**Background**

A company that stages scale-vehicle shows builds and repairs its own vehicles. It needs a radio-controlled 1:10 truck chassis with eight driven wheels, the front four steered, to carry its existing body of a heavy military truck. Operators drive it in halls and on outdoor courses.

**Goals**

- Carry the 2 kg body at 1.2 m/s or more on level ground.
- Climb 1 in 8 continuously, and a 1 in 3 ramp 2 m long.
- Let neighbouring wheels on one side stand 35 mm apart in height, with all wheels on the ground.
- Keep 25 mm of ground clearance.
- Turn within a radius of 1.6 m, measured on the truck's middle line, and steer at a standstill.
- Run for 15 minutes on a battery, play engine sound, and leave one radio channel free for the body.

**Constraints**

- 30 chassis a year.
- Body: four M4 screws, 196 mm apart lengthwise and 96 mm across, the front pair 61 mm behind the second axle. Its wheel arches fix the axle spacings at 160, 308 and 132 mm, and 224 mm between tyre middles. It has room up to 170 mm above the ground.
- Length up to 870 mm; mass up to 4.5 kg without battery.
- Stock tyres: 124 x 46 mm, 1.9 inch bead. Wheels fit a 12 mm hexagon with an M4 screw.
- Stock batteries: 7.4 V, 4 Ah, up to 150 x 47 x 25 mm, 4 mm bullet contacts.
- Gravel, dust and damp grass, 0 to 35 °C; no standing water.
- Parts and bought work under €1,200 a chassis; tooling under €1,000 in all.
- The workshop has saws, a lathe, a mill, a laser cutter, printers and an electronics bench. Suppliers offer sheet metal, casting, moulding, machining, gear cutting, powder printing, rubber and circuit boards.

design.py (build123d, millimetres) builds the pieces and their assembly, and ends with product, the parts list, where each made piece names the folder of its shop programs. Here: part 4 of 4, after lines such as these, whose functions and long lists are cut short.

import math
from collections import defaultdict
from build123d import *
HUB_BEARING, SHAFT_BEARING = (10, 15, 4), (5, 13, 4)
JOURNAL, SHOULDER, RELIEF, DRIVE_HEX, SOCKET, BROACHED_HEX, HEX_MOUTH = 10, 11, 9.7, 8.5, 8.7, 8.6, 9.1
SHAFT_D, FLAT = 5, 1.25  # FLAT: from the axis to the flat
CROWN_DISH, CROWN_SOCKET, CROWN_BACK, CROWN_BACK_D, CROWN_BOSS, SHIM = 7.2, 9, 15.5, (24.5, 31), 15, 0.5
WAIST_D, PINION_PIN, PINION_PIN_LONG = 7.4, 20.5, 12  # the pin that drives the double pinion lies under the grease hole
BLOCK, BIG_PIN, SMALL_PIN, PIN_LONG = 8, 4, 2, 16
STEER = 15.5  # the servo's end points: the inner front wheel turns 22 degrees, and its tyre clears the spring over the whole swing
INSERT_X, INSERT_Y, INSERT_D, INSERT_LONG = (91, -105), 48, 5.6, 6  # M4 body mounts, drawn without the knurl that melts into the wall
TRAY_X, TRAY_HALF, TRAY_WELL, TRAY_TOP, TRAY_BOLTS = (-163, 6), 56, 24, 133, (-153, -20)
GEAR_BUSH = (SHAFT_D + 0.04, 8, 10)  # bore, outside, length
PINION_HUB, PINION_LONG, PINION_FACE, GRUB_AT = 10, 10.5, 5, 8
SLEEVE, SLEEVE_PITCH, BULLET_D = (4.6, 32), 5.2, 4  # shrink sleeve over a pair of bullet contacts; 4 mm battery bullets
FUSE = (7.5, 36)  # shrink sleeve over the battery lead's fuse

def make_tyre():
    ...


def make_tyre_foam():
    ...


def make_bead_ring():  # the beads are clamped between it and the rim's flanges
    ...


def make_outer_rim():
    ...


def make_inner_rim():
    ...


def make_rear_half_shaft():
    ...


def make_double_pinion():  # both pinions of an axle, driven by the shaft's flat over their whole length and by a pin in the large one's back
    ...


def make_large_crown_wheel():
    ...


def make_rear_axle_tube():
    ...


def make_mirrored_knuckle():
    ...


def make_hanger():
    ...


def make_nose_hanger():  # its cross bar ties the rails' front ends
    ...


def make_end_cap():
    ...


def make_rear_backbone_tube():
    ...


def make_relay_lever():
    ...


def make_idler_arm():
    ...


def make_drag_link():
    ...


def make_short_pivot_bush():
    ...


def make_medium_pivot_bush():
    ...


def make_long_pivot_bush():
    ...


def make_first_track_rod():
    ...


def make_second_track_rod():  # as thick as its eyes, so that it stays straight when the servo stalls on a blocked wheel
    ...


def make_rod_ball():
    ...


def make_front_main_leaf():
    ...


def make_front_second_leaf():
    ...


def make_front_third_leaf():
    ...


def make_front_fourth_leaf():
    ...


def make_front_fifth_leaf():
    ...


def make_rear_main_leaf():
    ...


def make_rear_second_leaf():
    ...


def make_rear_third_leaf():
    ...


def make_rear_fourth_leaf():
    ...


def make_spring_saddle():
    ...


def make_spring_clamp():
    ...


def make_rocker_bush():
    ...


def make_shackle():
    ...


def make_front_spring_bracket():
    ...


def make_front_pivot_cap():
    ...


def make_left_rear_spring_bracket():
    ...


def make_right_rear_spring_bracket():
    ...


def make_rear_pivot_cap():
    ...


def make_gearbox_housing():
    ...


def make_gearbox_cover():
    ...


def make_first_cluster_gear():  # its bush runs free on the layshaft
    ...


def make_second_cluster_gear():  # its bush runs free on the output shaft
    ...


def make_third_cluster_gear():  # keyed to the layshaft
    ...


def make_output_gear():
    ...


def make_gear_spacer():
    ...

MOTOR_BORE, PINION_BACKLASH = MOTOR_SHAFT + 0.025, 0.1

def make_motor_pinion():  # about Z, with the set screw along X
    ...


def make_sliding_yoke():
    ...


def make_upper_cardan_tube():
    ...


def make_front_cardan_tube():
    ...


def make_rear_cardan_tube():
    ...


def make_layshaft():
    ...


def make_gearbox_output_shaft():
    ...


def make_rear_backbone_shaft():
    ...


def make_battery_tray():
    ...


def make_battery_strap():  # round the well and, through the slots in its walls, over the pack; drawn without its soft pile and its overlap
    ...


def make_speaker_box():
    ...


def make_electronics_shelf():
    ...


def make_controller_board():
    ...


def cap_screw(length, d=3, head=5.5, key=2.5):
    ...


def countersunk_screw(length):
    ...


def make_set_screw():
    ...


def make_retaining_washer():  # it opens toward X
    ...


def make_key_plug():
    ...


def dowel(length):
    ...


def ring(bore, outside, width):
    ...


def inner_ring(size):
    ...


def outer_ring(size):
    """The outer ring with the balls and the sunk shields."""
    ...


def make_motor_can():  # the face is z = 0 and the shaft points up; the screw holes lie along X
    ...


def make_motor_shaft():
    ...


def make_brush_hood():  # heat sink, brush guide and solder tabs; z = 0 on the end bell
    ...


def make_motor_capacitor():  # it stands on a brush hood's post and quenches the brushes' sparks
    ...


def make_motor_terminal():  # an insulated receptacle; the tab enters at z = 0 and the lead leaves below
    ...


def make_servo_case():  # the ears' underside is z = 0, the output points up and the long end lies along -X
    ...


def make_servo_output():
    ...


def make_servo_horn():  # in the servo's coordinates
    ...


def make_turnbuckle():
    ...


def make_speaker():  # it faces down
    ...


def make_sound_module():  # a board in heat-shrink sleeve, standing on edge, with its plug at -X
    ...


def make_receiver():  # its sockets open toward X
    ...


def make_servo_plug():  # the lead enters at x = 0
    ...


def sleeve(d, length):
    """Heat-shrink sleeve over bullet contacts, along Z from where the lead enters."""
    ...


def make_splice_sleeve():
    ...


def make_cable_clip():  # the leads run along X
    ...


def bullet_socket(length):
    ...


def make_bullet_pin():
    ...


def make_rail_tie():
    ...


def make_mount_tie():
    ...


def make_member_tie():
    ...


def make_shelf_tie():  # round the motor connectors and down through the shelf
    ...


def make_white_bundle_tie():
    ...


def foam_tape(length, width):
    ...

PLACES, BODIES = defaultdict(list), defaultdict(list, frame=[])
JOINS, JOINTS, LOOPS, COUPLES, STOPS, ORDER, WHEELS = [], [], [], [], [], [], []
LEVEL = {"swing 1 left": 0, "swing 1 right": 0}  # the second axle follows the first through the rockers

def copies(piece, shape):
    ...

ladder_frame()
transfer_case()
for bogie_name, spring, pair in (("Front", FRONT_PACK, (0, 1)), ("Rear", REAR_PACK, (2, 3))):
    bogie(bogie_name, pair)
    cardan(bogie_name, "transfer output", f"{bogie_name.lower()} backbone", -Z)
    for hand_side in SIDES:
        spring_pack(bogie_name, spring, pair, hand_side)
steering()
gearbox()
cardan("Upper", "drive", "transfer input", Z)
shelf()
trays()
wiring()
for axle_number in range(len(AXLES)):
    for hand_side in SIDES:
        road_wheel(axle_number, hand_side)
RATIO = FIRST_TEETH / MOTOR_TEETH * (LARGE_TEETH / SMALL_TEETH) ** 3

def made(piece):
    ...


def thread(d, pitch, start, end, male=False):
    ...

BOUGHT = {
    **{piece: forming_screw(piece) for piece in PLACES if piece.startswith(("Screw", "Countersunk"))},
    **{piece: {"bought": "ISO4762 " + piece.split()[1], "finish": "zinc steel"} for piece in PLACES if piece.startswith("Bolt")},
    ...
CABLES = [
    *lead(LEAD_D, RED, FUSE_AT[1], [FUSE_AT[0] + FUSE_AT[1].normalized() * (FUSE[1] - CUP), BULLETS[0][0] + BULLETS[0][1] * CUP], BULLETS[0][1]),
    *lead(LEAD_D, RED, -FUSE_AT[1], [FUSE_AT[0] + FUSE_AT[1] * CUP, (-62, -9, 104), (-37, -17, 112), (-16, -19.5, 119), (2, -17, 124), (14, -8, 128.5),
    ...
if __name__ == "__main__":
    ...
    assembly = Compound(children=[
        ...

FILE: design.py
        *copies("Mirrored knuckle", make_mirrored_knuckle()),  # Mirrored knuckle
        *copies("Large crown wheel", make_large_crown_wheel()),  # Large crown wheel
        *copies("Double pinion", make_double_pinion()),  # Double pinion
        *copies("Nose hanger", make_nose_hanger()),  # Nose hanger
        *copies("End cap", make_end_cap()),  # End cap
        *copies("Hanger", make_hanger()),  # Hanger
        *copies("Front cardan tube", make_front_cardan_tube()),  # Front cardan tube
        *copies("Sliding yoke", make_sliding_yoke()),  # Sliding yoke
        *copies("Spring saddle", make_spring_saddle()),  # Spring saddle
        *copies("Front fifth leaf", make_front_fifth_leaf()),  # Front fifth leaf
        *copies("Front fourth leaf", make_front_fourth_leaf()),  # Front fourth leaf
        *copies("Front third leaf", make_front_third_leaf()),  # Front third leaf
        *copies("Front second leaf", make_front_second_leaf()),  # Front second leaf
        *copies("Front main leaf", make_front_main_leaf()),  # Front main leaf
        *copies("Spring clamp", make_spring_clamp()),  # Spring clamp
        *copies("Rocker bush", make_rocker_bush()),  # Rocker bush
        *copies("Shackle", make_shackle()),  # Shackle
        *copies("Front spring bracket", make_front_spring_bracket()),  # Front spring bracket
        *copies("Front pivot cap", make_front_pivot_cap()),  # Front pivot cap
        *copies("Rear backbone tube", make_rear_backbone_tube()),  # Rear backbone tube
        *copies("Rear backbone shaft", make_rear_backbone_shaft()),  # Rear backbone shaft
        *copies("Rear axle tube", make_rear_axle_tube()),  # Rear axle tube
        *copies("Rear half shaft", make_rear_half_shaft()),  # Rear half shaft
        *copies("Rear cardan tube", make_rear_cardan_tube()),  # Rear cardan tube
        *copies("Left rear spring bracket", make_left_rear_spring_bracket()),  # Left rear spring bracket
        *copies("Rear fourth leaf", make_rear_fourth_leaf()),  # Rear fourth leaf
        *copies("Rear third leaf", make_rear_third_leaf()),  # Rear third leaf
        *copies("Rear second leaf", make_rear_second_leaf()),  # Rear second leaf
        *copies("Rear main leaf", make_rear_main_leaf()),  # Rear main leaf
        *copies("Rear pivot cap", make_rear_pivot_cap()),  # Rear pivot cap
        *copies("Right rear spring bracket", make_right_rear_spring_bracket()),  # Right rear spring bracket
        *copies("Relay lever", make_relay_lever()),  # Relay lever
        *copies("Idler arm", make_idler_arm()),  # Idler arm
        *copies("First track rod", make_first_track_rod()),  # First track rod
        *copies("Rod ball", make_rod_ball()),  # Rod ball
        *copies("Second track rod", make_second_track_rod()),  # Second track rod
        *copies("Drag link", make_drag_link()),  # Drag link
        *copies("Short pivot bush", make_short_pivot_bush()),  # Short pivot bush
        *copies("Medium pivot bush", make_medium_pivot_bush()),  # Medium pivot bush
        *copies("Long pivot bush", make_long_pivot_bush()),  # Long pivot bush
        *copies("Gearbox housing", make_gearbox_housing()),  # Gearbox housing
        *copies("Gearbox cover", make_gearbox_cover()),  # Gearbox cover
        *copies("Motor can", make_motor_can()),  # Motor can
        *copies("Motor shaft", make_motor_shaft()),  # Motor shaft
        *copies("Motor brush hood", make_brush_hood()),  # Motor brush hood
        *copies("Motor capacitor", make_motor_capacitor()),  # Motor capacitor
        *copies("Motor terminal", make_motor_terminal()),  # Motor terminal
        *copies("Motor pinion", make_motor_pinion()),  # Motor pinion
        *copies("Set screw", make_set_screw()),  # Set screw
        *copies("Layshaft", make_layshaft()),  # Layshaft
        *copies("Retaining washer", make_retaining_washer()),  # Retaining washer
        *copies("Key plug", make_key_plug()),  # Key plug
        *copies("Gearbox output shaft", make_gearbox_output_shaft()),  # Gearbox output shaft
        *copies("Gear spacer", make_gear_spacer()),  # Gear spacer
        *copies("First cluster gear", make_first_cluster_gear()),  # First cluster gear
        *copies("Second cluster gear", make_second_cluster_gear()),  # Second cluster gear
        *copies("Third cluster gear", make_third_cluster_gear()),  # Third cluster gear
        *copies("Output gear", make_output_gear()),  # Output gear
        *copies("Upper cardan tube", make_upper_cardan_tube()),  # Upper cardan tube
        *copies("Electronics shelf", make_electronics_shelf()),  # Electronics shelf
        *copies("Servo case", make_servo_case()),  # Servo case
        *copies("Servo output", make_servo_output()),  # Servo output
        *copies("Servo horn", make_servo_horn()),  # Servo horn
        *copies("Turnbuckle", make_turnbuckle()),  # Turnbuckle
        *copies("Controller board", make_controller_board()),  # Controller board
        *copies("Receiver", make_receiver()),  # Receiver
        *copies("Servo plug", make_servo_plug()),  # Servo plug
        *copies("Battery tray", make_battery_tray()),  # Battery tray
        *copies("Speaker box", make_speaker_box()),  # Speaker box
        *copies("Speaker", make_speaker()),  # Speaker
        *copies("Sound module", make_sound_module()),  # Sound module
        *copies("Bullet plug pin", make_bullet_pin()),  # Bullet plug pin
        *copies("Red splice sleeve", make_splice_sleeve()),  # Red splice sleeve
        *copies("Black splice sleeve", make_splice_sleeve()),  # Black splice sleeve
        *copies("Cable clip", make_cable_clip()),  # Cable clip
        *copies("Rail tie", make_rail_tie()),  # Rail tie
        *copies("Mount tie", make_mount_tie()),  # Mount tie
        *copies("Member tie", make_member_tie()),  # Member tie
        *copies("Shelf tie", make_shelf_tie()),  # Shelf tie
        *copies("White bundle tie", make_white_bundle_tie()),  # White bundle tie
        *copies("Battery strap", make_battery_strap()),  # Battery strap
        *copies("Battery fuse", sleeve(*FUSE)),  # Battery fuse
        *copies("Tyre", make_tyre()),  # Tyre
        *copies("Tyre foam", make_tyre_foam()),  # Tyre foam
        *copies("Bead ring", make_bead_ring()),  # Bead ring
        *copies("Inner rim", make_inner_rim()),  # Inner rim
        *copies("Outer rim", make_outer_rim()),  # Outer rim
        *copies("Board tape", foam_tape(42, 24)),  # Board tape
        *copies("Body insert", ring(4, INSERT_D, INSERT_LONG)),  # Body insert
        *copies("Bolt M3x10", cap_screw(10)),  # Bolt M3x10
        *copies("Bolt M3x14", cap_screw(14)),  # Bolt M3x14
        *copies("Bolt M3x20", cap_screw(20)),  # Bolt M3x20
        *copies("Bolt M3x6", cap_screw(6)),  # Bolt M3x6
        *copies("Bolt M3x8", cap_screw(8)),  # Bolt M3x8
        *copies("Bolt M4x12", cap_screw(12, 4, 7, 3)),  # Bolt M4x12
        *copies("Bullet plug sleeve", bullet_socket(12)),  # Bullet plug sleeve
        *copies("Bullet socket", bullet_socket(19)),  # Bullet socket
        *copies("Case dowel", dowel(10)),  # Case dowel
        *copies("Countersunk screw M3x10", countersunk_screw(10)),  # Countersunk screw M3x10
        *copies("Countersunk screw M3x14", countersunk_screw(14)),  # Countersunk screw M3x14
        *copies("Cross pin", dowel(PIN_LONG)),  # Cross pin
        *copies("Crown shim", ring(JOURNAL, 12, SHIM)),  # Crown shim
        *copies("Gear bush", ring(*GEAR_BUSH)),  # Gear bush
        *copies("Hub bearing inner ring", inner_ring(HUB_BEARING)),  # Hub bearing inner ring
        *copies("Hub bearing outer ring", outer_ring(HUB_BEARING)),  # Hub bearing outer ring
        *copies("Module tape", foam_tape(48, 19)),  # Module tape
        *copies("Motor connector", sleeve(*SLEEVE)),  # Motor connector
        *copies("Pinion pin", dowel(PINION_PIN_LONG)),  # Pinion pin
        *copies("Receiver tape", foam_tape(22, 19)),  # Receiver tape
        *copies("Screw M3x10", cap_screw(10)),  # Screw M3x10
        *copies("Screw M3x12", cap_screw(12)),  # Screw M3x12
        *copies("Screw M3x14", cap_screw(14)),  # Screw M3x14
        *copies("Screw M3x16", cap_screw(16)),  # Screw M3x16
        *copies("Screw M3x18", cap_screw(18)),  # Screw M3x18
        *copies("Screw M3x20", cap_screw(20)),  # Screw M3x20
        *copies("Screw M3x25", cap_screw(25)),  # Screw M3x25
        *copies("Screw M3x30", cap_screw(30)),  # Screw M3x30
        *copies("Screw M3x6", cap_screw(6)),  # Screw M3x6
        *copies("Screw M3x8", cap_screw(8)),  # Screw M3x8
        *copies("Shaft bearing inner ring", inner_ring(SHAFT_BEARING)),  # Shaft bearing inner ring
        *copies("Shaft bearing outer ring", outer_ring(SHAFT_BEARING)),  # Shaft bearing outer ring
        *copies("Shaft shim", ring(SHAFT_D, 7, SHIM)),  # Shaft shim
    ])

    product = {
        "name": "RC 8x8 truck chassis, 1:10",
        "yearly": 30,
        "pieces": {**{piece: BOUGHT.get(piece) or made(piece) for piece in PLACES},
                   "Motor pinion": {**made("Motor pinion"), "threads": [thread(3, 0.5, (PINION_HUB / 2, 0, GRUB_AT), (MOTOR_BORE / 2, 0, GRUB_AT))]},
                   "Controller board": {"folder": "controller_board", "material": "FR4", "finish": "#1f7a5a plastic"}},
        "bodies": BODIES,
        "joins": JOINS,
        "joints": JOINTS,
        "stops": STOPS,
        "loops": LOOPS,
        "couples": COUPLES,
        # Drive: rated at 6 A and peak at the controller's 13 A limit, through 17.8:1 at 81%; speed without load. Steering: the servo at 5 V, limited to 1.3 N m.
        "drives": [{"joint": "drive", "by": ["Motor can-1", "Motor shaft-1"], "rated": 0.43, "peak": 1.0, "speed": round(11000 * 6 / RATIO)},
                   {"joint": "steering", "by": ["Servo case-1", "Servo output-1"], "rated": 0.9, "peak": 1.3, "speed": 300}],
        "rolls": {"along": [1, 0, 0], "wheels": WHEELS, "driven_by": "wheel 3 left"},
        # Supply: a two-cell lithium pack (7.4 V, not fitted) on the 4 mm bullets, 1.5 mm2 leads, 15 A fuses at the red plug and on the controller.
        # The shunt carries the bridge's current alone; divided by the duty it gives the motor's, which the controller holds to 13 A.
        # It sums the square of that current: 13 A is allowed for 3 s and then folds back to the rated 6 A, and a motor that draws its limit for 5 s is
        # switched off until the throttle has been at neutral. It stops the motor under 6.4 V. Unplugging the pack stops everything.
        # 7.4 V rail: a bridge of four 30 A MOSFETs, each on a 4 A gate driver, at 16 kHz with 0.6 us of dead time, feeds the motor (6 A rated, 25 A stall)
        # through the yellow leads and the 3.5 mm bullets; the current freewheels through the MOSFETs, which also brake at neutral and on loss of signal.
        # 5 V rail: the controller's 5 A step-down converter, through its three-core lead to the receiver, which passes supply and signal to
        # the steering servo (3 A at its limit), the sound module (0.6 A; left rail), its start channel (right rail, red and yellow) and a free plug for the body.
        # The sound module drives the speaker through a red and a black core. The servo's own potentiometer is the only sensor.
        "cables": CABLES,
        "order": ORDER,
        "show": [{"move": {**swing, "drive": turn, "steering": lock}, "seconds": seconds, "steady": True} for swing, turn, lock, seconds in (
            (LEVEL, 345, 0, 1.5), (LEVEL, 460, STEER, 1), (LEVEL, 630, -STEER, 1.5), (dict(zip(LEVEL, (8, -8))), 745, -STEER, 1), (LEVEL, 830, 0, 0.75))],
        "tools": [{"on": "Battery tray-1", "at": [sum(TRAY_X) / 2, 0, TRAY_TOP], "payload_kg": 2}],
        "carries": [{"on": ["Battery tray-1", "Left rail pad-1", "Right rail pad-1"], "newtons": 20}],
        "spec": {"grams": 3600, "size": [777, 270, 153], "volts": 7.4},
    }
